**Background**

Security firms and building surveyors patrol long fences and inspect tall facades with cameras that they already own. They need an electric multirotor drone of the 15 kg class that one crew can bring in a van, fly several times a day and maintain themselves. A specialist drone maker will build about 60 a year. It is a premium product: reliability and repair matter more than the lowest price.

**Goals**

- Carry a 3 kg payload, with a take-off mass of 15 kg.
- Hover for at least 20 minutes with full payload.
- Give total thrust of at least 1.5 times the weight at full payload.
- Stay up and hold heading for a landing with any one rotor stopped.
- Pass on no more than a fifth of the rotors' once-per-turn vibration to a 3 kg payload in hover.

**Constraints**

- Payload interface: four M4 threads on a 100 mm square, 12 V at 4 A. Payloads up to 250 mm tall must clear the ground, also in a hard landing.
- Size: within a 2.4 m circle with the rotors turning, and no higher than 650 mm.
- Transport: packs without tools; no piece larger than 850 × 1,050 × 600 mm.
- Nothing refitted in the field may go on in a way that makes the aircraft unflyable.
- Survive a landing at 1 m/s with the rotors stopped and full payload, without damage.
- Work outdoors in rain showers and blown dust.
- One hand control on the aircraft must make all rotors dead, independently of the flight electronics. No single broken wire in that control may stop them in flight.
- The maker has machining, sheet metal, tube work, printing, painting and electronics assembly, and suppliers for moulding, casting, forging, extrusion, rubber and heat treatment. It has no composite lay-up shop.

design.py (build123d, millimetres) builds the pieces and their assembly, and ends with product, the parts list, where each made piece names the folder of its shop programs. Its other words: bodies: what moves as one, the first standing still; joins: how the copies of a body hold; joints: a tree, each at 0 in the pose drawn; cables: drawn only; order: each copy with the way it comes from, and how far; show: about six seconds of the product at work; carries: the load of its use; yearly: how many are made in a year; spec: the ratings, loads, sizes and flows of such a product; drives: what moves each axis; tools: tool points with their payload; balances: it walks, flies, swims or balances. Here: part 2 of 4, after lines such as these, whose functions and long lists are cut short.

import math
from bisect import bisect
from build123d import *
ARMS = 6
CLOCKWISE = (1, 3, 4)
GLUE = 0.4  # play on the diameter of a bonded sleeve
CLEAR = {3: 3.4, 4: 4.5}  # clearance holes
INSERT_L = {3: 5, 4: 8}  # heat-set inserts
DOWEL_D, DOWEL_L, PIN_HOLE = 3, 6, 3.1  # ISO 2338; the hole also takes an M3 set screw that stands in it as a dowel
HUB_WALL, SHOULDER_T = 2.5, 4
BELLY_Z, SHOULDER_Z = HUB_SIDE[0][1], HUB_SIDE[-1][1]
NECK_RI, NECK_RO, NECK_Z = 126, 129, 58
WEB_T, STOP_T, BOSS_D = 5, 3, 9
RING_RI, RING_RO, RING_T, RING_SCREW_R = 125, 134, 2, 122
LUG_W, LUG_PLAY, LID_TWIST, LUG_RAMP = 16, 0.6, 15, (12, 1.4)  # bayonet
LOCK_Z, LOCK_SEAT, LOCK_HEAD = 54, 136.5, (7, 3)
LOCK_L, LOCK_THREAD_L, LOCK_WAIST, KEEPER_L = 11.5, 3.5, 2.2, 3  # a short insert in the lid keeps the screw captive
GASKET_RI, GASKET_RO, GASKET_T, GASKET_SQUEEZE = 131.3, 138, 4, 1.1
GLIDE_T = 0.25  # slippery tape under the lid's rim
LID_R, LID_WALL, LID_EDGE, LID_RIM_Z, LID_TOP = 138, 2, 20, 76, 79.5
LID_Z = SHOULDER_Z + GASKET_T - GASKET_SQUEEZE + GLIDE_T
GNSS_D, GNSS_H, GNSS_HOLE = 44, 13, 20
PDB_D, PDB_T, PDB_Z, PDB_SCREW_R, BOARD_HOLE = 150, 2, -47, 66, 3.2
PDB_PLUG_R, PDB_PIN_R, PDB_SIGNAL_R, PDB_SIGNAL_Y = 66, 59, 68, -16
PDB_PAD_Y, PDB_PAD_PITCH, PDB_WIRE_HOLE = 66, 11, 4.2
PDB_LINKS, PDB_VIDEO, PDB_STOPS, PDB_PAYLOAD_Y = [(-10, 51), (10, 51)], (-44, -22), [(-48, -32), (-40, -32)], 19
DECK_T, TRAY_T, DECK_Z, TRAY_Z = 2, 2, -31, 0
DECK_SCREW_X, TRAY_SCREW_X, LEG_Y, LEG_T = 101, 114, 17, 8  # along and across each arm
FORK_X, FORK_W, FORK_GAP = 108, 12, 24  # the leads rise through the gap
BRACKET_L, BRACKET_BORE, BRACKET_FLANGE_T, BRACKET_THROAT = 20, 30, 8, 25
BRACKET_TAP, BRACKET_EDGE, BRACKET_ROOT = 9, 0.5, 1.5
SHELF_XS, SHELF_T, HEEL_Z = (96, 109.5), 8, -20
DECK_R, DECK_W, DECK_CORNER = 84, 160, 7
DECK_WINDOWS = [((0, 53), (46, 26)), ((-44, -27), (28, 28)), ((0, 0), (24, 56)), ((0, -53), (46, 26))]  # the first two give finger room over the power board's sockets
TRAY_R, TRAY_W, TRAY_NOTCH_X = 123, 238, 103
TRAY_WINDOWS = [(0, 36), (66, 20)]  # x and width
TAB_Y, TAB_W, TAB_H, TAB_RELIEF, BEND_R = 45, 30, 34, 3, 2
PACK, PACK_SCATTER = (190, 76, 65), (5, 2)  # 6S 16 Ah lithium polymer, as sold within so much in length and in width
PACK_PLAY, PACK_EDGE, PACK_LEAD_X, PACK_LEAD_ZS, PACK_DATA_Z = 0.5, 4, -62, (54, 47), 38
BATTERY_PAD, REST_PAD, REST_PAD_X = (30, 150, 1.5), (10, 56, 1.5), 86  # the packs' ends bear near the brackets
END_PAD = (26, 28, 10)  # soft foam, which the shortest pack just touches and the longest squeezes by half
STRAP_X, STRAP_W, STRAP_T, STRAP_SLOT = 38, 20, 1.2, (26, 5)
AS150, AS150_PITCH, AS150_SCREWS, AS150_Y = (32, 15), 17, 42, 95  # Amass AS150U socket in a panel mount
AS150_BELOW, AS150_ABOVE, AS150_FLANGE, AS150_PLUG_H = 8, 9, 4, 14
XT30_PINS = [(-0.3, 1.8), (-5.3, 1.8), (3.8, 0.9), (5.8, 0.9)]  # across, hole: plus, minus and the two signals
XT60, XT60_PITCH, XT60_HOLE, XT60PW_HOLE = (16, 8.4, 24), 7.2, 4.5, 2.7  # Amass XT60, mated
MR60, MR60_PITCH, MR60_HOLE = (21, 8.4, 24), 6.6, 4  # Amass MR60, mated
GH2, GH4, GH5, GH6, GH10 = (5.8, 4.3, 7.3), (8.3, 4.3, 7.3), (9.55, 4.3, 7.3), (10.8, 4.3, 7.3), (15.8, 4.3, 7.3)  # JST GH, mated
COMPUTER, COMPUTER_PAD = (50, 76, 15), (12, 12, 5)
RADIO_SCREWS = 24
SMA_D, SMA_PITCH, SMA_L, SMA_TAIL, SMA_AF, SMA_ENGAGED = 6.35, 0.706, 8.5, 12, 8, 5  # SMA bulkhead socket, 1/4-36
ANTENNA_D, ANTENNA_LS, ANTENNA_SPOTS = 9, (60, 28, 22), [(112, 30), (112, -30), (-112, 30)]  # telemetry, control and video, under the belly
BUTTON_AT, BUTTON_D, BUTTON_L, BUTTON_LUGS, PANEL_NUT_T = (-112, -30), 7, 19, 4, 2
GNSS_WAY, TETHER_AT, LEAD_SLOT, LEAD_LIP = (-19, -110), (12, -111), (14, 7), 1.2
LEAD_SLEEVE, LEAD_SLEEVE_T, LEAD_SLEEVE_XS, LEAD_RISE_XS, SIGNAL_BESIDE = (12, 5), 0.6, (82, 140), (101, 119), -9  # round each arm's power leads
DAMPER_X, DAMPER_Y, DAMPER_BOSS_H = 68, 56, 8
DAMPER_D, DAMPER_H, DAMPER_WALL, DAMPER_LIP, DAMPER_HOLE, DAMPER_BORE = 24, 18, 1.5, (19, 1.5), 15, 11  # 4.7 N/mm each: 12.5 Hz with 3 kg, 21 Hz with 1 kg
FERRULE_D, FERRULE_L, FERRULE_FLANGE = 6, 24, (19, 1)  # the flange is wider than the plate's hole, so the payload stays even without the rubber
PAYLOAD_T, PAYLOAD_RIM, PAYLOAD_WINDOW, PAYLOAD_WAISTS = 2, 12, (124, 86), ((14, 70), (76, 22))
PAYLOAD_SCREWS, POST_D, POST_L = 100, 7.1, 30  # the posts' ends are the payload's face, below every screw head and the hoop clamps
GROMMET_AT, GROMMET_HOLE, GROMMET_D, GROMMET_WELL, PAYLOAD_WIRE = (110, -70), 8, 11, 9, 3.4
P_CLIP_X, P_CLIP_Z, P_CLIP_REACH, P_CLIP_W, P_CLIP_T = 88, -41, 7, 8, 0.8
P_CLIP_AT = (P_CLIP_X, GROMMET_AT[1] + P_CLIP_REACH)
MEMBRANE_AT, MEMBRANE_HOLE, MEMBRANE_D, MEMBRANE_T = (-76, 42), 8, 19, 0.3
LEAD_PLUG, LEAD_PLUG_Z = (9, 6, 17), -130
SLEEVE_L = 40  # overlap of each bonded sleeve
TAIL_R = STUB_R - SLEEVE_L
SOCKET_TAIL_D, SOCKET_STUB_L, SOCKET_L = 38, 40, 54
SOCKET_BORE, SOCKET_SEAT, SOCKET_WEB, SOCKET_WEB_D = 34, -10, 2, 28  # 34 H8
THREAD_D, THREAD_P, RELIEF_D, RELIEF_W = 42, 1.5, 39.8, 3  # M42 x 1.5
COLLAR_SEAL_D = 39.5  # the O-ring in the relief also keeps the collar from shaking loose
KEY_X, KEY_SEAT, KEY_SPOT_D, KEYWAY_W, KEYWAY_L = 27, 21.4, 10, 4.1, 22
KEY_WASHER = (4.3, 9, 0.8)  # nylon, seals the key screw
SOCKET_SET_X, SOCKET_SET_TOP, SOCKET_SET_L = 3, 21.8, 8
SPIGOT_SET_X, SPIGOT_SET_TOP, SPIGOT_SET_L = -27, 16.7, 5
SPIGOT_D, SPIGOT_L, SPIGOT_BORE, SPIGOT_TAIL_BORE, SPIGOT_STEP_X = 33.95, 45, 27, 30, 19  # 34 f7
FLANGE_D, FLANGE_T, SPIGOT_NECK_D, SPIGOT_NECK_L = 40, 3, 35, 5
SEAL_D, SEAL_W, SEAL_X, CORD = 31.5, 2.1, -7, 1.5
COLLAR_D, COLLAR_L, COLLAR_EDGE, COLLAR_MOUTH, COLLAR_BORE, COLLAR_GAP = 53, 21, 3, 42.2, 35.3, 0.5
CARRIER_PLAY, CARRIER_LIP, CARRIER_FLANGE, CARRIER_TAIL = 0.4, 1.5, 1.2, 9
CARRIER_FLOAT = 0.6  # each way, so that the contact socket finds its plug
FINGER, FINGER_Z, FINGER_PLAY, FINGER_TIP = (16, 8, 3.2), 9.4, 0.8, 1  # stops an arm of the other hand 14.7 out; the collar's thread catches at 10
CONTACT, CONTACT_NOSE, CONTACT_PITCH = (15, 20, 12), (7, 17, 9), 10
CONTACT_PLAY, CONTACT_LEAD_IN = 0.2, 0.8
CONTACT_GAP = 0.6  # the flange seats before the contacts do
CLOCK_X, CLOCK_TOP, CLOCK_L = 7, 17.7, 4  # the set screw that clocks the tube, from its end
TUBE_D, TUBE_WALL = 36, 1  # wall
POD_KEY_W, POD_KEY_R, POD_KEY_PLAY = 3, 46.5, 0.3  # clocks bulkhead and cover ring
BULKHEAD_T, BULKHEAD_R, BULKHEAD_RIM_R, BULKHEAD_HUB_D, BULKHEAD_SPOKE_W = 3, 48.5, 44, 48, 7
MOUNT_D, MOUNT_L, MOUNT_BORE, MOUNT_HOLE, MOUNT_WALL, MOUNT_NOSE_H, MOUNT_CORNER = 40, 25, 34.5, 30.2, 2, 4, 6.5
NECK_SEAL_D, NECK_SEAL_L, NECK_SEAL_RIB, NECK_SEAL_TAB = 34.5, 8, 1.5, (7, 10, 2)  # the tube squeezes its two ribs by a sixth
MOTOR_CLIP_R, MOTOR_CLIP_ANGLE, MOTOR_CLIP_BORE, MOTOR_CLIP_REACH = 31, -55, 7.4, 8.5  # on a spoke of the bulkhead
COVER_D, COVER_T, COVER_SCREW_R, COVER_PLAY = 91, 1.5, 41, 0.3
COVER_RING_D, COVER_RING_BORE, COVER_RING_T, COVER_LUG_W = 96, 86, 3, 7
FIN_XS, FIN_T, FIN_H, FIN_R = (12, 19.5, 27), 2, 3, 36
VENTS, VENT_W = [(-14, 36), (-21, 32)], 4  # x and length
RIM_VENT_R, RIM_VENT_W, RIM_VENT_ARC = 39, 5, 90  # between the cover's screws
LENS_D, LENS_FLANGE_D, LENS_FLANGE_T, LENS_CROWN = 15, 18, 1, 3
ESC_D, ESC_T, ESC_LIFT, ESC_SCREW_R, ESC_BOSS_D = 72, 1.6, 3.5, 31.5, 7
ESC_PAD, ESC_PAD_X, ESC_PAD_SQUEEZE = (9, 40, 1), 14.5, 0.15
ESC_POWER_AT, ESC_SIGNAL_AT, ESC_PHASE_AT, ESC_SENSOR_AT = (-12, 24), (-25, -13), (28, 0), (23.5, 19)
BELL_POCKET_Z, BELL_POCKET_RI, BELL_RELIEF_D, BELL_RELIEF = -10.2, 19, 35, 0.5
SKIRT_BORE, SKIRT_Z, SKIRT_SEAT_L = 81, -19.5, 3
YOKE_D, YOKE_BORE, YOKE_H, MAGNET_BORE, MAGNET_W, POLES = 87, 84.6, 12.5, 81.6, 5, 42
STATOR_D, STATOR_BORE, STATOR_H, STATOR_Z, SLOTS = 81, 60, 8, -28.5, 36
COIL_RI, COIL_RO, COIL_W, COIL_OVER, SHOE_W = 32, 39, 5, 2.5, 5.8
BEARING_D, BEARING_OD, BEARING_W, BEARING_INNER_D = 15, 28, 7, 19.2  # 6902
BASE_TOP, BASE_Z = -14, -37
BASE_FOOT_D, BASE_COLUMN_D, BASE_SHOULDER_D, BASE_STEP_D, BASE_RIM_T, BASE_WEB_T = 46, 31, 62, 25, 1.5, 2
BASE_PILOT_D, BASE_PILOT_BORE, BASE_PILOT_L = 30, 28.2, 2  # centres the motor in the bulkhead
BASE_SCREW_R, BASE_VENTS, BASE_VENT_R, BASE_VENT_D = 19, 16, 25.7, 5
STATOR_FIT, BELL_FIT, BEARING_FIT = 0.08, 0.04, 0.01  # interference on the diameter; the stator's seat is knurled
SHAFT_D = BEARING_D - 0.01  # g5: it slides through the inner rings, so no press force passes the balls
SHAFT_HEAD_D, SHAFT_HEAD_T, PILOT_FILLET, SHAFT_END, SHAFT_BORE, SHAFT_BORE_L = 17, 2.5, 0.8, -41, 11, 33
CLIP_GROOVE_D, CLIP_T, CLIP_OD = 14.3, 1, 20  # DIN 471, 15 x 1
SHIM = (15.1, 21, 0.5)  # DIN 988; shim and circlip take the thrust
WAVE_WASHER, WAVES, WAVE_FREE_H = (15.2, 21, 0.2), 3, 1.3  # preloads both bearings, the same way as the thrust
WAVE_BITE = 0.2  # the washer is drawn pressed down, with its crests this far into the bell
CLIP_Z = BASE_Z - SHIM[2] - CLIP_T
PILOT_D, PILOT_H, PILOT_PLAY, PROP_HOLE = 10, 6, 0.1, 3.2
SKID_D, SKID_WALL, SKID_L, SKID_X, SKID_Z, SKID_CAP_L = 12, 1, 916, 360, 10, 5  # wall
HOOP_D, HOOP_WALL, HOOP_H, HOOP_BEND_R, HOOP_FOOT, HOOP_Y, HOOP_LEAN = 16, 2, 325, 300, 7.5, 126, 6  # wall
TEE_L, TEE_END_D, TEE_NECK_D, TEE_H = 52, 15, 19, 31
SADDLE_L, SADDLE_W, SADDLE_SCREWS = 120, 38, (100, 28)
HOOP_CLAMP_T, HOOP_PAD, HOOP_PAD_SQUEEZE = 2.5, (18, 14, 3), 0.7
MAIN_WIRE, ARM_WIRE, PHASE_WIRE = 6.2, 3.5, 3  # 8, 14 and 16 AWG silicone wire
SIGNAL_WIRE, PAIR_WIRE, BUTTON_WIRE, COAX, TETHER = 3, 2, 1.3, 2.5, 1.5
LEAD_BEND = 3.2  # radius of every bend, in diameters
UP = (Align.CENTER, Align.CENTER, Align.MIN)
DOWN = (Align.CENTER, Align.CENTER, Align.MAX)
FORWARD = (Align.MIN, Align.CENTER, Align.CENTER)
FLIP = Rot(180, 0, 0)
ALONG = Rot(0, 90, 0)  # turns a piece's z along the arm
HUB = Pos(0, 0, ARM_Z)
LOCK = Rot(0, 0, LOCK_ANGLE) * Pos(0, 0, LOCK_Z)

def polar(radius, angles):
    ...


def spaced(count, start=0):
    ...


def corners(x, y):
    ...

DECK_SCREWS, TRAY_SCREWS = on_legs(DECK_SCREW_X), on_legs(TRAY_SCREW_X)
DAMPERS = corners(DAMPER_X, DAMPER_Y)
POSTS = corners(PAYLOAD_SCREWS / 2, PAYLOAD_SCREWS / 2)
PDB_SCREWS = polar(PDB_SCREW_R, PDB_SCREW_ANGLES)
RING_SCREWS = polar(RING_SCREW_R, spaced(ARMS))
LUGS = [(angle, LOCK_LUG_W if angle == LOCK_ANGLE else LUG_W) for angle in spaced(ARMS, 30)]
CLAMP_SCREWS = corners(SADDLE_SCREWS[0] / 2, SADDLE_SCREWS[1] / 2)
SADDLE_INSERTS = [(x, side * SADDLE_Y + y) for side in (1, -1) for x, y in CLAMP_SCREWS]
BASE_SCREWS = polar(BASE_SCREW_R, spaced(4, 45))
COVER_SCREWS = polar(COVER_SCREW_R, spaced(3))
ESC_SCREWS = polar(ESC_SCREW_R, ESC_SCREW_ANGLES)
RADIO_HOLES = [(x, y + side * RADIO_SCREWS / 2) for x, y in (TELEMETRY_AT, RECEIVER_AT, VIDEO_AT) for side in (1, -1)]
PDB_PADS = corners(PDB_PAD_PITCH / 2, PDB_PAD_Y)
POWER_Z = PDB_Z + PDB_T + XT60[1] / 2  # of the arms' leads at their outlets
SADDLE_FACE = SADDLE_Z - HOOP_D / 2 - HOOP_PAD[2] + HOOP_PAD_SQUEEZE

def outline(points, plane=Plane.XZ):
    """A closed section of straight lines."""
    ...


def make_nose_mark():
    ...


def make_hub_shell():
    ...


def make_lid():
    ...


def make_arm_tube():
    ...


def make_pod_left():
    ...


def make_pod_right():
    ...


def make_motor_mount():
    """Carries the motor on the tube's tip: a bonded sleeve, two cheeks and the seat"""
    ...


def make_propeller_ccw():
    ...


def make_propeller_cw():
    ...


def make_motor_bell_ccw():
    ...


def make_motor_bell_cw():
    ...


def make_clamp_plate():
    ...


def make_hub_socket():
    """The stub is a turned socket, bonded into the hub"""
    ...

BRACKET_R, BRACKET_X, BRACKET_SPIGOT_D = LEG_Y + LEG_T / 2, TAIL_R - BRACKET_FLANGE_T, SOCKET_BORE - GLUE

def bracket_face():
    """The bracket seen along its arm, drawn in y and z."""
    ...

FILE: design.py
def make_socket_bracket():
    """Bonded into a socket's tail; the tray is screwed onto its two legs, and the deck onto their shelves"""
    face, (toe, step), foot = bracket_face(), SHELF_XS, DECK_Z - SHELF_T
    with BuildSketch() as side:
        Polygon((toe, foot), (BRACKET_X, foot), (BRACKET_X, HEEL_Z), (TAIL_R, HEEL_Z), (TAIL_R, BRACKET_R), (BRACKET_X, BRACKET_R),
                (BRACKET_X, TRAY_Z), (step, TRAY_Z), (step, DECK_Z), (toe, DECK_Z), align=None)
        fillet([side.vertices().sort_by_distance(corner)[0] for corner in ((BRACKET_X, TRAY_Z), (step, DECK_Z))], BRACKET_ROOT)
    with BuildPart() as bracket:
        extrude(Plane.XZ * side.sketch, BRACKET_R, both=True)
        extrude(Plane.YZ * face, TAIL_R, mode=Mode.INTERSECT)
        with Locations((BRACKET_X, 0, 0)):  # the leads rise between the legs
            Box(TAIL_R, 2 * LEG_Y - LEG_T, -2 * foot, align=(Align.MAX, Align.CENTER, Align.CENTER), mode=Mode.SUBTRACT)
        with Locations(Pos(TAIL_R, 0, 0) * ALONG):
            Cylinder(BRACKET_SPIGOT_D / 2, BRACKET_L, align=UP)
        chamfer(bracket.faces().sort_by(Axis.X)[-1].edges(), BRACKET_EDGE)
        with Locations(Pos(TAIL_R + BRACKET_L, 0, 0) * ALONG):
            CounterBoreHole(BRACKET_THROAT / 2, BRACKET_BORE / 2, BRACKET_L + BRACKET_FLANGE_T / 2, BRACKET_L + BRACKET_FLANGE_T)
        for x, z, depth in ((TRAY_SCREW_X, TRAY_Z, BRACKET_TAP + 2), (DECK_SCREW_X, DECK_Z, SHELF_T)):
            with Locations((x, LEG_Y, z), (x, -LEG_Y, z)):
                Cylinder(2, depth, align=DOWN, mode=Mode.SUBTRACT)
    return bracket.part


def spigot_profile():
    """Outside of the spigot from its tip to its tail, as (x, radius)."""
    barrel, seal, flange, neck = SPIGOT_D / 2, SEAL_D / 2, FLANGE_D / 2, SPIGOT_NECK_D / 2
    tail, tube = TUBE_D / 2 - TUBE_WALL - GLUE / 2, FLANGE_T + SPIGOT_NECK_L
    return [(-SPIGOT_L, barrel - 0.6), (1.5 - SPIGOT_L, barrel), (SEAL_X - SEAL_W / 2, barrel), (SEAL_X - SEAL_W / 2, seal), (SEAL_X + SEAL_W / 2, seal), (SEAL_X + SEAL_W / 2, barrel),
            (0, barrel), (0, flange), (FLANGE_T, flange), (FLANGE_T, neck), (tube, neck), (tube, tail), (tube + SLEEVE_L - 0.6, tail), (tube + SLEEVE_L, tail - 0.6)]


def make_arm_spigot():
    tube = FLANGE_T + SPIGOT_NECK_L
    bore, tail = SPIGOT_BORE / 2, SPIGOT_TAIL_BORE / 2
    inside = [(tube + SLEEVE_L, tail + 0.4), (tube + SLEEVE_L - 0.4, tail), (SPIGOT_STEP_X + tail - bore, tail), (SPIGOT_STEP_X, bore), (0.4 - SPIGOT_L, bore), (-SPIGOT_L, bore + 0.4)]
    with BuildPart() as spigot:
        revolve(outline(spigot_profile() + inside, Plane.XY), Axis.X)
        with BuildSketch():
            with Locations((-SPIGOT_L, 0)):
                SlotOverall(2 * KEYWAY_L, KEYWAY_W)
        extrude(amount=SPIGOT_D, mode=Mode.SUBTRACT)
        with Locations((SPIGOT_SET_X, 0, 0), (tube + CLOCK_X, 0, 0)):
            Cylinder(1.5, SPIGOT_D, align=DOWN, mode=Mode.SUBTRACT)
    return spigot.part


COLLAR_X = SOCKET_STUB_L + COLLAR_GAP - SOCKET_L  # its mouth, from the socket's nose
COLLAR_THREAD = (COLLAR_X + RELIEF_W + COLLAR_GAP, 0)


def make_collar():
    outer, mouth, thread, end = COLLAR_D / 2, COLLAR_MOUTH / 2, THREAD_D / 2, COLLAR_X + COLLAR_L
    with BuildPart() as collar:
        with BuildSketch() as section:
            with BuildLine():
                Polyline((COLLAR_X, mouth + 0.5), (COLLAR_X, outer), (end, outer), (end, COLLAR_BORE / 2), (FLANGE_T, COLLAR_BORE / 2), (FLANGE_T, mouth), (0, mouth), (0, thread),
                         (COLLAR_THREAD[0], thread), (COLLAR_THREAD[0], mouth), (COLLAR_X + 0.5, mouth), close=True)
            make_face()
            fillet(section.vertices().group_by(Axis.Y)[-1], COLLAR_EDGE)
        revolve(axis=Axis.X)
    return collar.part


# ================================================================ landing gear
def make_hoop():
    """Springs back from a landing at 1 m/s with 335 MPa, and up to 1.4 m/s."""
    with BuildPart() as hoop:
        with BuildLine(Plane.XZ) as path:
            FilletPolyline((-SKID_X, HOOP_FOOT), (-SKID_X, HOOP_H), (SKID_X, HOOP_H), (SKID_X, HOOP_FOOT), radius=HOOP_BEND_R)
        with BuildSketch(Plane.XY.offset(HOOP_FOOT)):
            with Locations((-SKID_X, 0)):
                Circle(HOOP_D / 2)
                Circle(HOOP_D / 2 - HOOP_WALL, mode=Mode.SUBTRACT)
        sweep(path=path.line)
    return hoop.part


def make_skid():
    with BuildPart() as skid:
        with BuildSketch(Plane.XZ):
            Circle(SKID_D / 2)
            Circle(SKID_D / 2 - SKID_WALL, mode=Mode.SUBTRACT)
        extrude(amount=SKID_L / 2, both=True)
        with Locations(*[Pos(0, end * HOOP_Y, 0) * Rot(end * HOOP_LEAN, 0, 0) for end in (1, -1)]):  # for the sleeves' dowels
            Cylinder(PIN_HOLE / 2, SKID_D, align=UP, mode=Mode.SUBTRACT)
    return skid.part


def make_t_sleeve():
    leg = Plane(Rot(HOOP_LEAN, 0, 0))
    with BuildPart() as tee:
        with BuildSketch():
            with BuildLine():
                ends = (TEE_END_D / 2, -TEE_L / 2), (TEE_END_D / 2, TEE_L / 2)
                ThreePointArc(ends[0], (SKID_Z, 0), ends[1])
                Polyline(ends[1], (0, TEE_L / 2), (0, -TEE_L / 2), ends[0])
            make_face()
        revolve(axis=Axis.Y)
        for share, across, along in ((0, 0.9, 2.1), (0.3, 0.98, 1.55), (0.6, 1, 1.12), (1, 1, 1)):
            with BuildSketch(leg.offset(share * TEE_H)):
                Ellipse(along * TEE_NECK_D / 2, across * TEE_NECK_D / 2, rotation=90)
        loft()
        Cylinder((SKID_D + GLUE) / 2, TEE_L, rotation=(90, 0, 0), mode=Mode.SUBTRACT)
        with Locations(leg.offset(HOOP_FOOT)):
            Cylinder(PIN_HOLE / 2, HOOP_FOOT, align=DOWN, mode=Mode.SUBTRACT)
            Cylinder((HOOP_D + GLUE) / 2, TEE_H, align=UP, mode=Mode.SUBTRACT)
        with Locations(leg.offset(TEE_H)):
            Cone((HOOP_D + GLUE) / 2, (HOOP_D + GLUE) / 2 + 0.4, 0.4, align=DOWN, mode=Mode.SUBTRACT)
    return tee.part


def make_hoop_clamp():
    with BuildPart() as clamp:
        with BuildSketch():
            RectangleRounded(SADDLE_L, SADDLE_W, 5)
            with Locations(*CLAMP_SCREWS):
                Circle(CLEAR[4] / 2, mode=Mode.SUBTRACT)
            with GridLocations(SADDLE_W + 4, 0, 2, 1):
                RectangleRounded(SADDLE_W - 4, SADDLE_W - 14, 5, mode=Mode.SUBTRACT)
        extrude(amount=HOOP_CLAMP_T)
    return clamp.part


# ================================================================ plates and boards in the hub
def make_stiffening_ring():
    """Ties the hub's neck together and takes the lid's lugs"""
    with BuildPart() as ring:
        with BuildSketch():
            Circle(RING_RO)
            Circle(RING_RI, mode=Mode.SUBTRACT)
            with PolarLocations(RING_SCREW_R + 1.5, ARMS):
                SlotOverall(BOSS_D + 3, BOSS_D)
            with Locations(*RING_SCREWS):
                Circle(CLEAR[3] / 2, mode=Mode.SUBTRACT)
            for angle, width in LUGS:
                with PolarLocations(NECK_RO, 1, angle + LID_TWIST):
                    RectangleRounded(10, width + 3, 1, align=(Align.MIN, Align.CENTER), mode=Mode.SUBTRACT)
        extrude(amount=RING_T)
    return ring.part


def make_lid_gasket():
    with BuildPart() as gasket:
        Cylinder(GASKET_RO, GASKET_T, align=UP)
        Hole(GASKET_RI)
    return gasket.part


def make_deck():
    """The lower centre plate, with a fork to each bracket."""
    with BuildPart() as deck:
        with BuildSketch() as plan:
            RegularPolygon(DECK_R, ARMS, major_radius=False, rotation=180 / ARMS)
            Rectangle(2 * TRAY_R, DECK_W, mode=Mode.INTERSECT)
            with PolarLocations(FORK_X, ARMS):
                with GridLocations(0, FORK_GAP + FORK_W, 1, 2):
                    SlotOverall(DECK_R, FORK_W, align=(Align.MAX, Align.CENTER))
            fillet([v for v in plan.vertices() if Vector(v).length < DECK_SCREW_X], FORK_W / 4)
            with Locations(*DECK_SCREWS):
                Circle(CLEAR[4] / 2, mode=Mode.SUBTRACT)
            with Locations(*RADIO_HOLES):
                Circle(CLEAR[3] / 2, mode=Mode.SUBTRACT)
            for spot, size in DECK_WINDOWS:
                with Locations(spot):
                    RectangleRounded(*size, DECK_CORNER, mode=Mode.SUBTRACT)
        extrude(amount=DECK_T)
    return deck.part


TAB_X = (PACK[0] - PACK_SCATTER[0]) / 2 + END_PAD[2]  # inner face of the tray's end tabs
PACK_SIDE = PACK[1] + PACK_PLAY / 2
STRAP_Y = PACK_SIDE + PACK_SCATTER[1] + 1  # where the straps pass the tray
STRAP_SLOTS = corners(STRAP_X, STRAP_Y - LEAD_LIP + STRAP_SLOT[1] / 2)


def tray_floor():
    """The tray between its four bends, cut back from each bracket's flange and over each arm's leads."""
    reach = BRACKET_X - BRACKET_ROOT
    with BuildSketch() as floor:
        Circle(TRAY_R)
        RegularPolygon(reach, ARMS, major_radius=False, rotation=180 / ARMS, mode=Mode.INTERSECT)
        Rectangle(2 * TRAY_R, TRAY_W, mode=Mode.INTERSECT)
        with PolarLocations(TRAY_NOTCH_X, ARMS):
            RectangleRounded(TRAY_R, FORK_GAP, DECK_CORNER, align=(Align.MIN, Align.CENTER), mode=Mode.SUBTRACT)
        with Locations(*corners(TAB_X - BEND_R + TAB_H, TAB_Y + TAB_H / 2)):
            Rectangle(2 * TAB_H, TAB_W + TAB_H + 2 * TAB_RELIEF, mode=Mode.SUBTRACT)
        with Locations(*[spot for way in (1, -1) for spot in corners(TAB_X - BEND_R, TAB_Y + way * (TAB_W + TAB_RELIEF) / 2)]):
            SlotOverall(2 * TAB_RELIEF, TAB_RELIEF, mode=Mode.SUBTRACT)
        fillet([v for v in floor.vertices() if Vector(v).length > reach + 0.5], BEND_R)
        for x, width in TRAY_WINDOWS:
            with Locations(*set(corners(x, PACK[1] / 2))):
                RectangleRounded(width, PACK[1] / 2, DECK_CORNER, mode=Mode.SUBTRACT)
        for spots, size in ((STRAP_SLOTS, STRAP_SLOT), ([GNSS_WAY], LEAD_SLOT)):
            with Locations(*spots):
                SlotOverall(*size, mode=Mode.SUBTRACT)
        with Locations((0, AS150_Y), (0, -AS150_Y)):
            RectangleRounded(AS150[0] + 0.6, AS150[1] + 0.6, 1, mode=Mode.SUBTRACT)
        with Locations(*corners(AS150_SCREWS / 2, AS150_Y), TETHER_AT):
            Circle(CLEAR[3] / 2, mode=Mode.SUBTRACT)
        with Locations(*TRAY_SCREWS):
            Circle(CLEAR[4] / 2, mode=Mode.SUBTRACT)
    return floor.sketch


def make_battery_tray():
    """The upper centre plate."""
    start, outer = TAB_X - BEND_R, BEND_R + TRAY_T
    with BuildPart() as tray:
        extrude(tray_floor(), TRAY_T)
        with BuildSketch(Plane.XZ.offset(TAB_Y), Plane.XZ.offset(-TAB_Y)):
            with BuildLine():
                RadiusArc((start, 0), (start + outer, outer), -outer)
                Polyline((start + outer, outer), (start + outer, TAB_H), (TAB_X, TAB_H), (TAB_X, outer))
                RadiusArc((TAB_X, outer), (start, TRAY_T), BEND_R)
                Line((start, TRAY_T), (start, 0))
            make_face()
            mirror(about=Plane.YZ)
        extrude(amount=TAB_W / 2, both=True)
    return tray.part


def make_payload_plate():
    """Lies on four hollow rubber balls, which its load squeezes by 1.6 mm, and carries four M4 posts on a 100 mm square"""
    length, width = 2 * (DAMPER_X + PAYLOAD_RIM), 2 * (DAMPER_Y + PAYLOAD_RIM)
    with BuildPart() as plate:
        with BuildSketch():
            RectangleRounded(length, width, PAYLOAD_RIM)
            RectangleRounded(*PAYLOAD_WINDOW, PAYLOAD_RIM, mode=Mode.SUBTRACT)
            for pitch, waist in zip(((length, 0, 2, 1), (0, width, 1, 2)), PAYLOAD_WAISTS):
                with GridLocations(*pitch):
                    RectangleRounded(*waist, 5, mode=Mode.SUBTRACT)
            with Locations(*DAMPERS):
                Circle(DAMPER_HOLE / 2, mode=Mode.SUBTRACT)
            with Locations(*POSTS):
                Circle(POST_D / 2, mode=Mode.SUBTRACT)
        extrude(amount=PAYLOAD_T)
    return plate.part


def soft_pad(length, width, thickness):
    with BuildPart() as pad:
        with BuildSketch():
            RectangleRounded(length, width, 2)
        extrude(amount=thickness)
    return pad.part


def make_computer_pad():
    return soft_pad(*COMPUTER_PAD)


def make_battery_pad():
    return soft_pad(*BATTERY_PAD)


def make_end_pad():
    return soft_pad(*END_PAD)


def make_rest_pad():
    return soft_pad(*REST_PAD)


def make_hoop_pad():
    """Presses the hoop into its saddle"""
    return soft_pad(*HOOP_PAD)


def make_power_board():
    with BuildPart() as board:
        Cylinder(PDB_D / 2, PDB_T, align=UP)
        with Locations(*PDB_SCREWS):
            Hole(BOARD_HOLE / 2)
        with PolarLocations(PDB_PIN_R, ARMS):
            with GridLocations(0, XT60_PITCH, 1, 2):
                Hole(XT60PW_HOLE / 2)
        with Locations(*PDB_PADS):
            Hole(PDB_WIRE_HOLE / 2)
        for across, hole in XT30_PINS:
            with Locations(Rot(0, 0, spaced(ARMS)[-1]) * Pos(PDB_PIN_R, PDB_PAYLOAD_Y + across)):
                Hole(hole / 2)
    return board.part


def make_speed_controller():
    with BuildPart() as board:
        Cylinder(ESC_D / 2, ESC_T, align=UP)
        with Locations(*ESC_SCREWS):
            Hole(BOARD_HOLE / 2)
        with Locations(ESC_POWER_AT):
            with GridLocations(XT60_PITCH, 0, 2, 1):
                Hole(XT60_HOLE / 2)
        with Locations(ESC_PHASE_AT):
            with GridLocations(0, MR60_PITCH, 1, 3):
                Hole(MR60_HOLE / 2)
    return board.part


# ================================================================ contacts in the coupling
CONTACT_X = SOCKET_SEAT + CARRIER_LIP + CONTACT[0]  # face of the contact socket, in the hub socket
PLUG_X = CONTACT_X + CONTACT_GAP
CONTACT_POCKET = (CONTACT[1] + CONTACT_PLAY, CONTACT[2] + CONTACT_PLAY)
CONTACT_WINDOW = (CONTACT[1] - 2 * CARRIER_LIP, CONTACT[2] - 2 * CARRIER_LIP)


def make_socket_carrier():
    """Floats on its set screw; it goes in with the finger up or down, by the rotor's hand"""
    with BuildPart() as carrier:
        with Locations((SOCKET_SEAT, 0, 0)):
            Cylinder(SOCKET_BORE / 2 - CARRIER_FLOAT, CARRIER_LIP + CONTACT[0], rotation=(0, 90, 0), align=UP)
            chamfer(carrier.edges().filter_by(GeomType.CIRCLE), 0.5)
            Box(CARRIER_LIP, *CONTACT_WINDOW, align=FORWARD, mode=Mode.SUBTRACT)
        with Locations((SOCKET_SEAT + CARRIER_LIP, 0, 0)):
            Box(CONTACT[0], *CONTACT_POCKET, align=FORWARD, mode=Mode.SUBTRACT)
        with Locations((CONTACT_X, 0, FINGER_Z)):
            Box(*FINGER, align=FORWARD)
        chamfer(carrier.faces().sort_by(Axis.X)[-1].edges(), FINGER_TIP)
        for turn in (Pos(), FLIP):
            with BuildSketch(Plane(turn * Pos(SOCKET_SET_X, 0, SOCKET_SET_TOP - SOCKET_SET_L - CARRIER_FLOAT))):
                SlotOverall(CLEAR[3] + 2 * CARRIER_FLOAT, CLEAR[3], rotation=90)
            extrude(amount=SOCKET_SET_L, mode=Mode.SUBTRACT)
    return carrier.part


def make_plug_carrier():
    """It goes in with the finger's slot up or down, by the rotor's hand"""
    body, back = (SPIGOT_BORE - CARRIER_PLAY) / 2, PLUG_X + CONTACT[0] - SOCKET_L
    front, flange, tail = -SPIGOT_L - CARRIER_FLANGE, SPIGOT_D / 2 - 0.7, back + CARRIER_TAIL
    with BuildPart() as carrier:
        revolve(outline([(front, 0), (front, flange), (-SPIGOT_L, flange), (-SPIGOT_L, body), (tail - 0.5, body), (tail, body - 0.5), (tail, 0)], Plane.XY), Axis.X)
        with Locations((front, 0, FINGER_Z)):
            Box(FINGER[0], FINGER[1] + FINGER_PLAY, FINGER[2] + FINGER_PLAY, align=FORWARD, mode=Mode.SUBTRACT)
        chamfer(carrier.faces().sort_by(Axis.X)[0].inner_wires()[0].edges(), FINGER_PLAY / 2)
        with Locations((back, 0, 0)):
            Box(CARRIER_TAIL, *CONTACT_WINDOW, align=FORWARD, mode=Mode.SUBTRACT)
            Box(CONTACT[0], *CONTACT_POCKET, align=(Align.MAX, Align.CENTER, Align.CENTER), mode=Mode.SUBTRACT)
        with Locations(Pos(), FLIP):
            with Locations((front, 0, body - 0.3)):
                Box(CARRIER_FLANGE, KEYWAY_W + 1, 5, align=(Align.MIN, Align.CENTER, Align.MIN), mode=Mode.SUBTRACT)
            with Locations((SPIGOT_SET_X, 0, SPIGOT_SET_L - SPIGOT_SET_TOP)):
                Cylinder(PIN_HOLE / 2, SPIGOT_SET_L, align=DOWN, mode=Mode.SUBTRACT)
    return carrier.part


# ================================================================ inside the pod
def key_notch():
    """Takes the key in the pod's left half."""
    with BuildSketch() as notch:
        with Locations((0, POD_KEY_R - POD_KEY_PLAY)):
            Rectangle(POD_KEY_W + POD_KEY_PLAY, POD_KEY_W, align=(Align.CENTER, Align.MIN))
    return notch.sketch


def bulkhead_face():
    notch = key_notch()
    with BuildSketch() as windows:
        Circle(BULKHEAD_RIM_R)
        Circle(BULKHEAD_HUB_D / 2, mode=Mode.SUBTRACT)
        with PolarLocations(0, 2, MOTOR_CLIP_ANGLE, 180):
            Rectangle(2 * BULKHEAD_R, BULKHEAD_SPOKE_W, mode=Mode.SUBTRACT)
        fillet(windows.vertices(), 4)
    with BuildSketch() as face:
        Circle(BULKHEAD_R)
        add([windows.sketch, notch], mode=Mode.SUBTRACT)
        Circle(MOUNT_HOLE / 2, mode=Mode.SUBTRACT)
    return face.sketch


def make_bulkhead():
    """Lies between mount and motor, and holds the pod's mouth true to the bell."""
    with BuildPart() as bulkhead:
        extrude(bulkhead_face(), BULKHEAD_T)
        with Locations(*BASE_SCREWS):
            Hole(CLEAR[4] / 2)
        with Locations(*polar(MOTOR_CLIP_R, [MOTOR_CLIP_ANGLE])):
            Hole(1.5)
    return bulkhead.part


def cover_ring_face():
    notch = key_notch()
    with BuildSketch() as face:
        Circle(COVER_RING_D / 2)
        Circle(COVER_RING_BORE / 2, mode=Mode.SUBTRACT)
        with PolarLocations(COVER_SCREW_R + 1.5, len(COVER_SCREWS)):
            SlotOverall(COVER_LUG_W + 3, COVER_LUG_W)
        add(notch, mode=Mode.SUBTRACT)
    return face.sketch


def make_cover_ring():
    """Takes the cover's screws"""
    with BuildPart() as ring:
        extrude(cover_ring_face(), COVER_RING_T)
        with Locations(*COVER_SCREWS):
            Hole(1.5)
    return ring.part


BASE_WEB_Z = STATOR_Z - 1.5  # underside of the web
BEARING_ZS = (BASE_Z, BASE_TOP - BEARING_W)

def make_motor_base():
    """A 30 mm pilot, and four M4 on a 38 mm circle"""
    seat, step, rim, top = (BEARING_OD - BEARING_FIT) / 2, BASE_STEP_D / 2, (STATOR_BORE + STATOR_FIT) / 2, STATOR_Z + STATOR_H
    foot, column, shoulder = BASE_FOOT_D / 2, BASE_COLUMN_D / 2, BASE_SHOULDER_D / 2
    pilot, mouth, end = BASE_PILOT_D / 2, BASE_PILOT_BORE / 2, BASE_Z - BASE_PILOT_L
    with BuildPart() as base:
        revolve(outline([(mouth, BASE_Z), (mouth, end), (pilot - 0.3, end), (pilot, end + 0.3), (pilot, BASE_Z), (foot, BASE_Z),
                         (foot, BASE_WEB_Z), (shoulder, BASE_WEB_Z), (shoulder, STATOR_Z), (rim, STATOR_Z), (rim, top - 0.5), (rim - 0.3, top), (column, top),
                         (column, BASE_TOP), (seat + 0.3, BASE_TOP), (seat, BASE_TOP - 0.3), (seat, BEARING_ZS[1]), (step, BEARING_ZS[1]), (step, BASE_Z + BEARING_W), (seat, BASE_Z + BEARING_W), (seat, BASE_Z + 0.3)]), Axis.Z)
        with BuildSketch(Plane.XY.offset(BASE_WEB_Z + BASE_WEB_T)):
            Circle(STATOR_BORE / 2 - BASE_RIM_T)
            Circle(column, mode=Mode.SUBTRACT)
        extrude(amount=STATOR_H, mode=Mode.SUBTRACT)
        with Locations(*BASE_SCREWS):
            Hole(2)
        with PolarLocations(BASE_VENT_R, BASE_VENTS, 180 / BASE_VENTS):
            Hole(BASE_VENT_D / 2)
    return base.part


def shaft_profile():
    """Outside of the shaft from its lower end to its pilot, as (radius, z)."""
    journal, groove, head, pilot = SHAFT_D / 2, CLIP_GROOVE_D / 2, SHAFT_HEAD_D / 2, PILOT_D / 2
    return [(journal - 0.4, SHAFT_END), (journal, SHAFT_END + 0.7), (journal, CLIP_Z), (groove, CLIP_Z), (groove, CLIP_Z + CLIP_T + 0.1), (journal, CLIP_Z + CLIP_T + 0.1),
            (journal, -SHAFT_HEAD_T), (head, -SHAFT_HEAD_T), (head, -PILOT_FILLET), (pilot, -PILOT_FILLET), (pilot, PILOT_H - 0.5), (pilot - 0.5, PILOT_H)]


def make_motor_shaft():
    bore = SHAFT_BORE / 2
    with BuildPart() as shaft:
        revolve(outline([*shaft_profile(), (0, PILOT_H), (0, SHAFT_END + SHAFT_BORE_L + bore * math.tan(math.radians(20))), (bore, SHAFT_END + SHAFT_BORE_L), (bore, SHAFT_END)]), Axis.Z)
        fillet(shaft.edges().filter_by(GeomType.CIRCLE).filter_by_position(Axis.Z, -PILOT_FILLET - 0.1, 0).sort_by(SortBy.RADIUS)[0], PILOT_FILLET)
    return shaft.part


ESC_PAD_Z = ESC_LIFT - ESC_PAD[2] + ESC_PAD_SQUEEZE


def cover_fins():
    with BuildSketch() as fins:
        for x in FIN_XS:
            with Locations((x, 0)):
                SlotOverall(round(2 * math.sqrt(FIN_R**2 - x**2)), FIN_T, rotation=90)
    return fins.sketch


def cover_plateau():
    with BuildSketch() as plateau:
        with Locations((ESC_PAD_X, 0)):
            RectangleRounded(*ESC_PAD[:2], 1)
    return plateau.sketch


def cover_rim_vents():
    with BuildSketch() as vents:
        for middle in spaced(len(COVER_SCREWS), 180 / len(COVER_SCREWS)):
            with BuildLine(mode=Mode.PRIVATE):
                arc = CenterArc((0, 0), RIM_VENT_R, middle - RIM_VENT_ARC / 2, RIM_VENT_ARC)
            SlotArc(arc, RIM_VENT_W)
    return vents.sketch


def make_pod_cover():
    """Closes the pod and cools the speed controller"""
    with BuildPart() as cover:
        Cylinder(COVER_D / 2, COVER_T, align=DOWN)
        extrude(cover_fins(), -COVER_T - FIN_H)
        extrude(cover_plateau(), ESC_PAD_Z)
        with Locations(*ESC_SCREWS):
            Cylinder(ESC_BOSS_D / 2, ESC_LIFT, align=UP)
            Hole(1.5)
        with Locations(*COVER_SCREWS):
            Hole(CLEAR[3] / 2)
        Hole(LENS_D / 2)
        with BuildSketch():
            for x, length in VENTS:
                with Locations((x, 0)):
                    SlotOverall(length, VENT_W, rotation=90)
        extrude(amount=-COVER_T, mode=Mode.SUBTRACT)
        extrude(cover_rim_vents(), -COVER_T, mode=Mode.SUBTRACT)
    return cover.part


def make_lens():
    body, flange = LENS_D / 2 - 0.05, LENS_FLANGE_D / 2
    with BuildPart() as lens:
        with BuildSketch(Plane.XZ):
            with BuildLine():
                Polyline((0, -COVER_T - LENS_CROWN), (0, LENS_FLANGE_T), (flange, LENS_FLANGE_T), (flange, 0), (body, 0), (body, -COVER_T))
                TangentArc((0, -COVER_T - LENS_CROWN), (body, -COVER_T), tangent=(1, 0))
            make_face()
        revolve(axis=Axis.Z)
    return lens.part


# ================================================================ bought units
def make_stator():
    """Laminated core with its 36 coils"""
    with BuildPart() as stator:
        with BuildSketch(Plane.XY.offset(STATOR_Z)):
            with PolarLocations(COIL_RO, SLOTS):
                Rectangle(3, SHOE_W, align=(Align.MIN, Align.CENTER))
            Circle(STATOR_D / 2, mode=Mode.INTERSECT)
            Circle(COIL_RI + 0.3)
            Circle(STATOR_BORE / 2, mode=Mode.SUBTRACT)
        extrude(amount=STATOR_H)
        with BuildPart(mode=Mode.PRIVATE) as coil:
            with BuildSketch(Plane.YZ):
                RectangleRounded(COIL_W, STATOR_H + 2 * COIL_OVER, 2)
            extrude(amount=COIL_RO - COIL_RI)
        with Locations((0, 0, STATOR_Z + STATOR_H / 2)):
            with PolarLocations(COIL_RI, SLOTS):
                add(coil.part)
    return stator.part


def make_magnet_ring():
    """Steel yoke with its 42 magnets"""
    bottom = SKIRT_Z + SKIRT_SEAT_L - YOKE_H
    with BuildPart() as yoke:
        with BuildSketch(Plane.XY.offset(bottom)):
            with PolarLocations(MAGNET_BORE / 2, POLES):
                Rectangle(2, MAGNET_W, align=(Align.MIN, Align.CENTER))
        extrude(amount=YOKE_H - SKIRT_SEAT_L - 0.3)
        with BuildSketch(Plane.XY.offset(bottom)):
            Circle(YOKE_D / 2)
            Circle(YOKE_BORE / 2, mode=Mode.SUBTRACT)
        extrude(amount=YOKE_H)
    return yoke.part


def make_ring(bore, outside, height):
    """A bearing's inner ring, a shim or a washer, standing on z = 0."""
    with BuildPart() as ring:
        Cylinder(outside / 2, height, align=UP)
        Hole(bore / 2)
    return ring.part


def make_outer_ring():
    """Outer ring of a 6902 with its balls and shields."""
    inner, outer = BEARING_INNER_D / 2 + 0.05, BEARING_OD / 2
    land = outer - 2.1
    with BuildPart() as ring:
        revolve(outline([(inner, 0.3), (land, 0.3), (land, 0), (outer, 0), (outer, BEARING_W), (land, BEARING_W), (land, BEARING_W - 0.3), (inner, BEARING_W - 0.3)]), Axis.Z)
    return ring.part


def make_wave_washer():
    bore, outside, thickness = WAVE_WASHER
    rise, angles = BELL_RELIEF + WAVE_BITE - thickness, spaced(8 * WAVES)
    heights = [rise * math.sin(math.radians(WAVES * angle / 2)) ** 2 for angle in angles]
    rims = [Edge.make_spline([(x, y, z) for (x, y), z in zip(polar(size / 2, angles), heights)], periodic=True) for size in (bore, outside)]
    with BuildPart() as washer:
        extrude(Face.make_surface_from_curves(*rims), thickness, dir=(0, 0, 1))
    return washer.part


def make_circlip():
    with BuildPart() as clip:
        with BuildSketch():
            Circle(CLIP_OD / 2)
            with Locations((CLIP_OD / 2 - 0.7, 0)):
                RectangleRounded(4, 9, 1.5)
            with Locations((CLIP_OD / 2 - 0.5, 2.6), (CLIP_OD / 2 - 0.5, -2.6)):
                Circle(0.85, mode=Mode.SUBTRACT)
            Circle(CLIP_GROOVE_D / 2, mode=Mode.SUBTRACT)
            Rectangle(CLIP_OD, 1.5, align=(Align.MIN, Align.CENTER), mode=Mode.SUBTRACT)
        extrude(amount=CLIP_T)
    return clip.part


def make_o_ring(bore, cord=CORD):
    with BuildPart() as ring:
        Torus((bore + cord) / 2, cord / 2)
    return ring.part


def make_screw(size, length, head="button"):
    """ISO 7380 button, ISO 4762 cap or ISO 4026 set screw."""
    across, high, key = {("button", 3): (5.7, 1.65, 2), ("button", 4): (7.6, 2.2, 2.5), ("cap", 3): (5.5, 3, 2.5), ("cap", 4): (7, 4, 3), ("set", 3): (3, 0, 1.5)}[head, size]
    tip = size / 8
    top = {"button": [(across / 2, 0), (across / 2, 0.3), (0.4 * across, 0.7 * high), (0.24 * across, high)], "set": []}.get(head, [(across / 2, 0), (across / 2, high - 0.3), (across / 2 - 0.3, high)])
    with BuildPart() as screw:
        revolve(outline([(0, -length), (size / 2 - tip, -length), (size / 2, tip - length), (size / 2, 0), *top, (0, high)]), Axis.Z)
        with BuildSketch(Plane.XY.offset(high)):
            RegularPolygon(key / 2, 6, major_radius=False)
        extrude(amount=-0.55 * key, mode=Mode.SUBTRACT)
    return screw.part


def make_lock_screw():
    """Captive panel screw with a waisted shank, and a slot for a coin."""
    (across, high), waist = LOCK_HEAD, LOCK_WAIST / 2
    shank = [(0, -LOCK_L), (1.1, -LOCK_L), (1.5, 0.4 - LOCK_L), (1.5, LOCK_THREAD_L - LOCK_L), (waist, LOCK_THREAD_L - LOCK_L), (waist, 0)]
    with BuildPart() as screw:
        revolve(outline([*shank, (across / 2, 0), (across / 2, high - 0.5), (across / 2 - 0.5, high), (0, high)]), Axis.Z)
        with Locations((0, 0, high)):
            Box(across, 2, high / 2, align=DOWN, mode=Mode.SUBTRACT)
    return screw.part


def make_dowel():
    with BuildPart() as dowel:
        Cylinder(DOWEL_D / 2, DOWEL_L, align=UP)
        chamfer(dowel.edges().filter_by(GeomType.CIRCLE), 0.3)
    return dowel.part


def make_insert(size, length):
    with BuildPart() as insert:
        Cylinder((size + 1) / 2, length, align=DOWN)
        Hole(size / 2)
    return insert.part


def make_damper():
    """A hollow ball that stands on its ferrule's flange; the plate is buttoned onto its neck, from z = 0 up."""
    (lip, t), neck, bore, foot = (DAMPER_LIP[0] / 2, DAMPER_LIP[1]), DAMPER_HOLE / 2, DAMPER_BORE / 2, FERRULE_D / 2
    with BuildPart() as damper:
        with BuildSketch(Plane.XZ):
            with BuildLine():
                Polyline((lip, -t), (lip, 0), (neck, 0), (neck, PAYLOAD_T), (lip, PAYLOAD_T), (lip - 1, PAYLOAD_T + t), (bore, PAYLOAD_T + t), (bore, -t), (lip - DAMPER_WALL - 0.3, -t))
                ThreePointArc((lip - DAMPER_WALL - 0.3, -t), (DAMPER_D / 2 - DAMPER_WALL, -DAMPER_H / 2), (lip - DAMPER_WALL - 0.3, t - DAMPER_H))
                Polyline((lip - DAMPER_WALL - 0.3, t - DAMPER_H), (foot, t - DAMPER_H), (foot, -DAMPER_H), (lip, -DAMPER_H), (lip, t - DAMPER_H))
                ThreePointArc((lip, t - DAMPER_H), (DAMPER_D / 2, -DAMPER_H / 2), (lip, -t))
            make_face()
        revolve(axis=Axis.Z)
    return damper.part


def make_ferrule():
    with BuildPart() as ferrule:
        Cylinder(FERRULE_D / 2, FERRULE_L, align=UP)
        Cylinder(FERRULE_FLANGE[0] / 2, FERRULE_FLANGE[1], align=DOWN)
        Hole(BOARD_HOLE / 2)
    return ferrule.part


def make_lead_sleeve():
    """Lies flat round an arm's two power leads, from their plug into the socket's tail."""
    with BuildPart() as sleeve:
        with BuildLine(Plane.XZ) as path:
            FilletPolyline((LEAD_SLEEVE_XS[0], POWER_Z), (LEAD_RISE_XS[0], POWER_Z), (LEAD_RISE_XS[1], 0), (LEAD_SLEEVE_XS[1], 0), radius=LEAD_BEND * ARM_WIRE)
        with BuildSketch(Plane.YZ.offset(LEAD_SLEEVE_XS[0])):
            with Locations((0, POWER_Z)):
                SlotOverall(*LEAD_SLEEVE)
                SlotOverall(*(size - 2 * LEAD_SLEEVE_T for size in LEAD_SLEEVE), mode=Mode.SUBTRACT)
        sweep(path=path.line)
    return sleeve.part


def make_case(size, edge=2, tapped=()):
    """A cased unit or a small plug, standing on z = 0, with its M3 holes underneath."""
    with BuildPart() as case:
        Box(*size, align=UP)
        fillet(case.edges().filter_by(Axis.Z), edge)
        chamfer(case.edges().group_by(Axis.Z)[-1], edge / 3)
        for x, y in tapped:
            with Locations((x, y)):
                Cylinder(1.5, INSERT_L[3], align=UP, mode=Mode.SUBTRACT)
    return case.part


def keyed(width, depth, plane=Plane.XY):
    """A plug's section, with two corners cut off so that it mates one way only."""
    x, y, cut = width / 2, depth / 2, depth / 4
    return outline([(-x, -y), (x - cut, -y), (x, cut - y), (x, y - cut), (x - cut, y), (-x, y)], plane)


def make_board_plug(size, lying=False):
    """A mated pair of XT30, XT60 or MR60 connectors on a board."""
    width, depth, length = size
    with BuildPart() as plug:
        extrude(keyed(width, depth, Plane(origin=(-length / 2, 0, depth / 2), x_dir=(0, 1, 0), z_dir=(1, 0, 0)) if lying else Plane.XY), length)
    return plug.part


def make_contact_socket():
    with BuildPart() as socket:
        Box(*CONTACT, align=(Align.MAX, Align.CENTER, Align.CENTER))
        extrude(keyed(*CONTACT_NOSE[1:], Plane.YZ), CONTACT_NOSE[0])
        chamfer(socket.faces().sort_by(Axis.X)[-1].edges(), CONTACT_LEAD_IN)
    return socket.part


def make_contact_plug():
    with BuildPart() as plug:
        Box(*CONTACT, align=FORWARD)
        extrude(keyed(CONTACT_NOSE[1] + 0.1, CONTACT_NOSE[2] + 0.1, Plane.YZ), CONTACT_NOSE[0] + 0.2, mode=Mode.SUBTRACT)
        chamfer(plug.faces().sort_by(Axis.X)[0].inner_wires()[0].edges(), CONTACT_LEAD_IN)
    return plug.part


def make_battery_socket():
    with BuildPart() as socket:
        with BuildSketch():
            SlotOverall(AS150_SCREWS + 10, AS150[1] + 2)
            with GridLocations(AS150_SCREWS, 0, 2, 1):
                Circle(1.5, mode=Mode.SUBTRACT)
        extrude(amount=AS150_FLANGE)
        with BuildSketch(Plane.XY.offset(-AS150_BELOW)):
            RectangleRounded(*AS150, 1.5)
        extrude(amount=AS150_BELOW + AS150_ABOVE)
        extrude(keyed(AS150[0] - 3, AS150[1] - 3, Plane.XY.offset(1)), AS150_ABOVE, mode=Mode.SUBTRACT)
    return socket.part


def make_battery_plug():
    with BuildPart() as plug:
        extrude(keyed(*AS150), AS150_PLUG_H)
        extrude(keyed(AS150[0] - 2.96, AS150[1] - 2.96), 1.5 - AS150_ABOVE)
    return plug.part


def make_battery():
    with BuildPart() as pack:
        Box(*PACK, align=UP)
        fillet(pack.edges(), PACK_EDGE)
    return pack.part


def make_strap():
    with BuildPart() as strap:
        with BuildSketch(Plane.YZ) as loop:
            top, low, high = TRAY_T + BATTERY_PAD[2] + PACK[2], -LEAD_LIP, TRAY_T + LEAD_LIP  # it turns round the grommets' lips
            Polygon((STRAP_Y, low), (STRAP_Y, high), (PACK_SIDE, top), (-PACK_SIDE, top), (-STRAP_Y, high), (-STRAP_Y, low), align=None)
            fillet(loop.vertices().group_by(Axis.Y)[-1], PACK_EDGE)
            inside = loop.sketch_local
            offset(amount=STRAP_T)
            add(inside, mode=Mode.SUBTRACT)
        extrude(amount=STRAP_W / 2, both=True)
    return strap.part


def make_gnss():
    with BuildPart() as module:
        Cylinder(GNSS_D / 2, GNSS_H - 5, align=UP)
        Box(25, 25, GNSS_H, align=UP)
        Box(*GH6, align=DOWN)
    return module.part


def make_stop_button():
    with BuildPart() as button:
        revolve(outline([(0, -14), (4.75, -14), (4.75, -HUB_WALL), (BUTTON_D / 2, -HUB_WALL), (BUTTON_D / 2, 4), (2, 4), (2, 8), (0, 8)]), Axis.Z)
        with Locations(*[(x, y, -14) for x, y in corners(BUTTON_LUGS / 2, BUTTON_LUGS / 2)]):  # two break contacts
            Box(2, 0.6, BUTTON_L - 14, align=DOWN)
    return button.part


def make_panel_nut(size, across):
    with BuildPart() as nut:
        with BuildSketch():
            RegularPolygon(across / 2, 6, major_radius=False)
            Circle(size / 2, mode=Mode.SUBTRACT)
        extrude(amount=PANEL_NUT_T)
    return nut.part


def make_antenna_socket():
    """SMA bulkhead socket on the end of a radio's coaxial lead; z = 0 is the hull's outside."""
    with BuildPart() as socket:
        with BuildSketch(Plane.XY.offset(-HUB_WALL)):
            RegularPolygon(SMA_AF / 2, 6, major_radius=False)
        extrude(amount=-PANEL_NUT_T)
        revolve(outline([(0, -SMA_TAIL), (2.2, -SMA_TAIL), (2.2, -HUB_WALL), (SMA_D / 2, -HUB_WALL), (SMA_D / 2, SMA_L), (0, SMA_L)]), Axis.Z)
    return socket.part


def make_antenna(length):
    cap = 2 * SMA_ENGAGED
    with BuildPart() as antenna:
        revolve(outline([(0, 0), (ANTENNA_D / 2, 0), (ANTENNA_D / 2, cap), (ANTENNA_D / 2 - 1, length), (0, length)]), Axis.Z)
        fillet(antenna.edges().group_by(Axis.Z)[-1], 2)
        Cylinder(SMA_D / 2, SMA_ENGAGED, align=UP, mode=Mode.SUBTRACT)
    return antenna.part


def make_neck_seal():
    """Rubber plug, slit to each hole: it is clipped round the arm's three leads and pushed dry into the tube's tip, and comes out by its tab."""
    crest, core, pitch = NECK_SEAL_D / 2, NECK_SEAL_D / 2 - NECK_SEAL_RIB, NECK_SEAL_L / 2
    ribs = [(-x - share * pitch, radius) for x in (0, pitch) for share, radius in ((0, core), (0.1, crest), (0.4, crest), (0.8, core))]
    with BuildPart() as seal:
        revolve(outline([(0, 0), *ribs, (-NECK_SEAL_L, core), (-NECK_SEAL_L, 0)], Plane.XY), Axis.X)
        with Locations((0, 0, NECK_SEAL_D / 4)):
            Box(*NECK_SEAL_TAB, align=FORWARD)
        with BuildSketch(Plane.YZ):
            Circle(SIGNAL_WIRE / 2)
            with GridLocations(CONTACT_PITCH, 0, 2, 1):
                Circle(ARM_WIRE / 2)
        extrude(amount=-NECK_SEAL_L, mode=Mode.SUBTRACT)
    return seal.part


def make_grommet():
    lip, hole, bore = GROMMET_D / 2, GROMMET_HOLE / 2, PAYLOAD_WIRE / 2
    with BuildPart() as grommet:
        revolve(outline([(bore, -3), (lip - 1, -3), (lip, -1.5), (lip, 0), (hole, 0), (hole, HUB_WALL), (lip - 0.5, HUB_WALL), (lip - 1.2, HUB_WALL + 1.5), (bore, HUB_WALL + 1.5)]), Axis.Z)
    return grommet.part


def make_oval_grommet(slot, sheet):
    with BuildPart() as grommet:
        for z, height, grow in ((-LEAD_LIP, LEAD_LIP, LEAD_LIP), (0, sheet, 0), (sheet, LEAD_LIP, LEAD_LIP), (-LEAD_LIP, sheet + 2 * LEAD_LIP, -LEAD_LIP)):
            with BuildSketch(Plane.XY.offset(z)):
                SlotOverall(*(size + 2 * grow for size in slot))
            extrude(amount=height, mode=Mode.SUBTRACT if grow < 0 else Mode.ADD)
    return grommet.part


def make_p_clip(wire, reach=P_CLIP_REACH):
    """Stands on its screw's hole, with its loop toward -y."""
    loop = wire / 2 + P_CLIP_T
    with BuildPart() as clip:
        with BuildSketch(Plane.YZ):
            with Locations((-reach, 0)):
                Rectangle(reach + P_CLIP_W / 2, 2 * P_CLIP_T, align=(Align.MIN, Align.MIN))
            with Locations((-reach, loop)):
                Circle(loop)
                Circle(wire / 2, mode=Mode.SUBTRACT)
        extrude(amount=P_CLIP_W / 2, both=True)
        Hole(CLEAR[3] / 2)
    return clip.part


def make_membrane():
    with BuildPart() as membrane:
        Cylinder(MEMBRANE_D / 2, MEMBRANE_T, align=UP)
    return membrane.part


def make_payload_plug():
    width, depth, length = LEAD_PLUG
    with BuildPart() as plug:
        with BuildSketch():
            RectangleRounded(4.5, 4.5, 1.5)
        with BuildSketch(Plane.XY.offset(-length / 2)):
            RectangleRounded(width, depth, 1.5)
        loft()
        extrude(plug.faces().sort_by(Axis.Z)[0], length / 2)
    return plug.part


def make_skid_cap():
    head, bore = SKID_D / 2 + 0.3, SKID_D / 2 - SKID_WALL
    barbs = [point for z in (-12, -8, -4) for point in ((bore - 0.6, z), (bore + 0.25, z + 2), (bore + 0.25, z + 3), (bore - 0.6, z + 3))]
    with BuildPart() as cap:
        revolve(outline([(0, -12), *barbs, (bore - 0.6, 0), (head, 0), (head, SKID_CAP_L), (0, SKID_CAP_L)]), Axis.Z)
        fillet(cap.edges().group_by(Axis.Z)[-1], 2)
    return cap.part


# ================================================================ places
ANTICLOCKWISE = [k for k in range(ARMS) if k not in CLOCKWISE]
CODING = [Rot(180 * (k in CLOCKWISE), 0, 0) for k in range(ARMS)]  # turns carriers and contacts, so that arms of the two hands cannot be swapped
PDB_TOP, DECK_TOP, TRAY_TOP = PDB_Z + PDB_T, DECK_Z + DECK_T, TRAY_Z + TRAY_T
PACK_Z = TRAY_TOP + BATTERY_PAD[2]
AS150_Z = TRAY_Z - AS150_FLANGE  # under the tray, which lifts off the sockets
SIDES = [HUB * Rot(0, 0, turn) for turn in (0, 180)]
COMPUTER_PADS = corners((COMPUTER[0] - COMPUTER_PAD[0]) / 2, (COMPUTER[1] - COMPUTER_PAD[1]) / 2)
RADIO_SPOTS = [(0, RADIO_SCREWS / 2), (0, -RADIO_SCREWS / 2)]
CLAMP_Z = SADDLE_FACE - HOOP_CLAMP_T
UNDER_BELLY = [HUB * Pos(x, y, BELLY_Z) * FLIP for x, y in ANTENNA_SPOTS]
TEES = [Pos(side * SKID_X, end * HOOP_Y, SKID_Z) * Rot(0, 0, 90 - 90 * end) for side in (1, -1) for end in (1, -1)]
SKID_ENDS = [Pos(side * SKID_X, end * SKID_L / 2, SKID_Z) * Rot(-90 * end, 0, 0) for side in (1, -1) for end in (1, -1)]

if __name__ == "__main__":
    insert_3, insert_4, key_washer, dowel = make_insert(3, INSERT_L[3]), make_insert(4, INSERT_L[4]), make_ring(*KEY_WASHER), make_dowel()
    socket_set, spigot_set, root_set = (make_screw(3, length, "set") for length in (SOCKET_SET_L, SPIGOT_SET_L, CLOCK_L))
    m3x6, m3x8, m3x30 = (make_screw(3, length) for length in (6, 8, 30))
    m4x8, m4x10, cap_m3x16, cap_m4x12 = make_screw(4, 8), make_screw(4, 10), make_screw(3, 16, "cap"), make_screw(4, 12, "cap")
    socket, socket_carrier, contact_socket, collar_ring = make_hub_socket(), make_socket_carrier(), make_contact_socket(), make_o_ring(COLLAR_SEAL_D)
    spigot, plug_carrier, contact_plug, spigot_seal, collar = make_arm_spigot(), make_plug_carrier(), make_contact_plug(), make_o_ring(SEAL_D), make_collar()
    tube, mount, pod_left, pod_right, bulkhead, cover_ring = make_arm_tube(), make_motor_mount(), make_pod_left(), make_pod_right(), make_bulkhead(), make_cover_ring()
    neck_seal, motor_clip, cover, lens, controller = make_neck_seal(), make_p_clip(MOTOR_CLIP_BORE, MOTOR_CLIP_REACH), make_pod_cover(), make_lens(), make_speed_controller()
    base, stator, outer_ring, inner_ring = make_motor_base(), make_stator(), make_outer_ring(), make_ring(BEARING_D, BEARING_INNER_D, BEARING_W)
    bell_cw, bell_ccw, magnets, shaft, shim, circlip, wave_washer = make_motor_bell_cw(), make_motor_bell_ccw(), make_magnet_ring(), make_motor_shaft(), make_ring(*SHIM), make_circlip(), make_wave_washer()
    prop_cw, prop_ccw, clamp_plate = make_propeller_cw(), make_propeller_ccw(), make_clamp_plate()
    hoop, skid, tee, skid_cap, hoop_clamp = make_hoop(), make_skid(), make_t_sleeve(), make_skid_cap(), make_hoop_clamp()
    outlet, inlet, phase_plug, thermal_pad = make_board_plug(XT60, True), make_board_plug(XT60), make_board_plug(MR60), make_case(ESC_PAD, 1)
    lying_plug, pair_plug, small_plug, signal_plug, link_plug = (make_case(size, 0.6) for size in ((GH5[2], GH5[0], GH5[1]), GH2, GH4, GH5, GH10))
    bracket, lead_sleeve, strap_grommet = make_socket_bracket(), make_lead_sleeve(), make_oval_grommet(STRAP_SLOT, TRAY_T)
    damper, ferrule, post, computer_pad = make_damper(), make_ferrule(), make_ring(4, POST_D, POST_L), make_computer_pad()
    battery_pad, end_pad, rest_pad, hoop_pad = make_battery_pad(), make_end_pad(), make_rest_pad(), make_hoop_pad()
    antenna_socket, antenna_nut = make_antenna_socket(), make_panel_nut(SMA_D, SMA_AF)
    battery, strap, battery_socket, battery_plug = make_battery(), make_strap(), make_battery_socket(), make_battery_plug()
    assembly = Compound(children=[
        HUB * make_hub_shell(),  # Hub shell-1
        HUB * make_nose_mark(),  # Nose mark-1
        *[HUB * Pos(x, y, z) * insert_3 for spots, z in ((PDB_SCREWS, PDB_Z), (RING_SCREWS, NECK_Z), ([P_CLIP_AT], P_CLIP_Z)) for x, y in spots],  # Hub insert
        *[HUB * Pos(x, y, BELLY_Z) * FLIP * insert_3 for x, y in DAMPERS],  # Belly insert
        *[HUB * Pos(x, y, SADDLE_FACE) * FLIP * insert_4 for x, y in SADDLE_INSERTS],  # Saddle insert
        HUB * LOCK * Pos(NECK_RO, 0, 0) * ALONG * insert_3,  # Lock insert-1
        HUB * Pos(0, 0, NECK_Z) * make_stiffening_ring(),  # Stiffening ring-1
        *[HUB * Pos(x, y, NECK_Z + RING_T) * m3x6 for x, y in RING_SCREWS],  # Ring screw
        HUB * Pos(0, 0, SHOULDER_Z) * make_lid_gasket(),  # Lid gasket-1
        HUB * make_lid(),  # Lid-1
        HUB * Pos(0, 0, LID_Z - GLIDE_T) * make_ring(2 * (LID_R - LID_WALL), 2 * LID_R, GLIDE_T),  # Glide tape-1
        HUB * LOCK * Pos(LOCK_SEAT, 0, 0) * ALONG * make_insert(3, KEEPER_L),  # Keeper insert-1
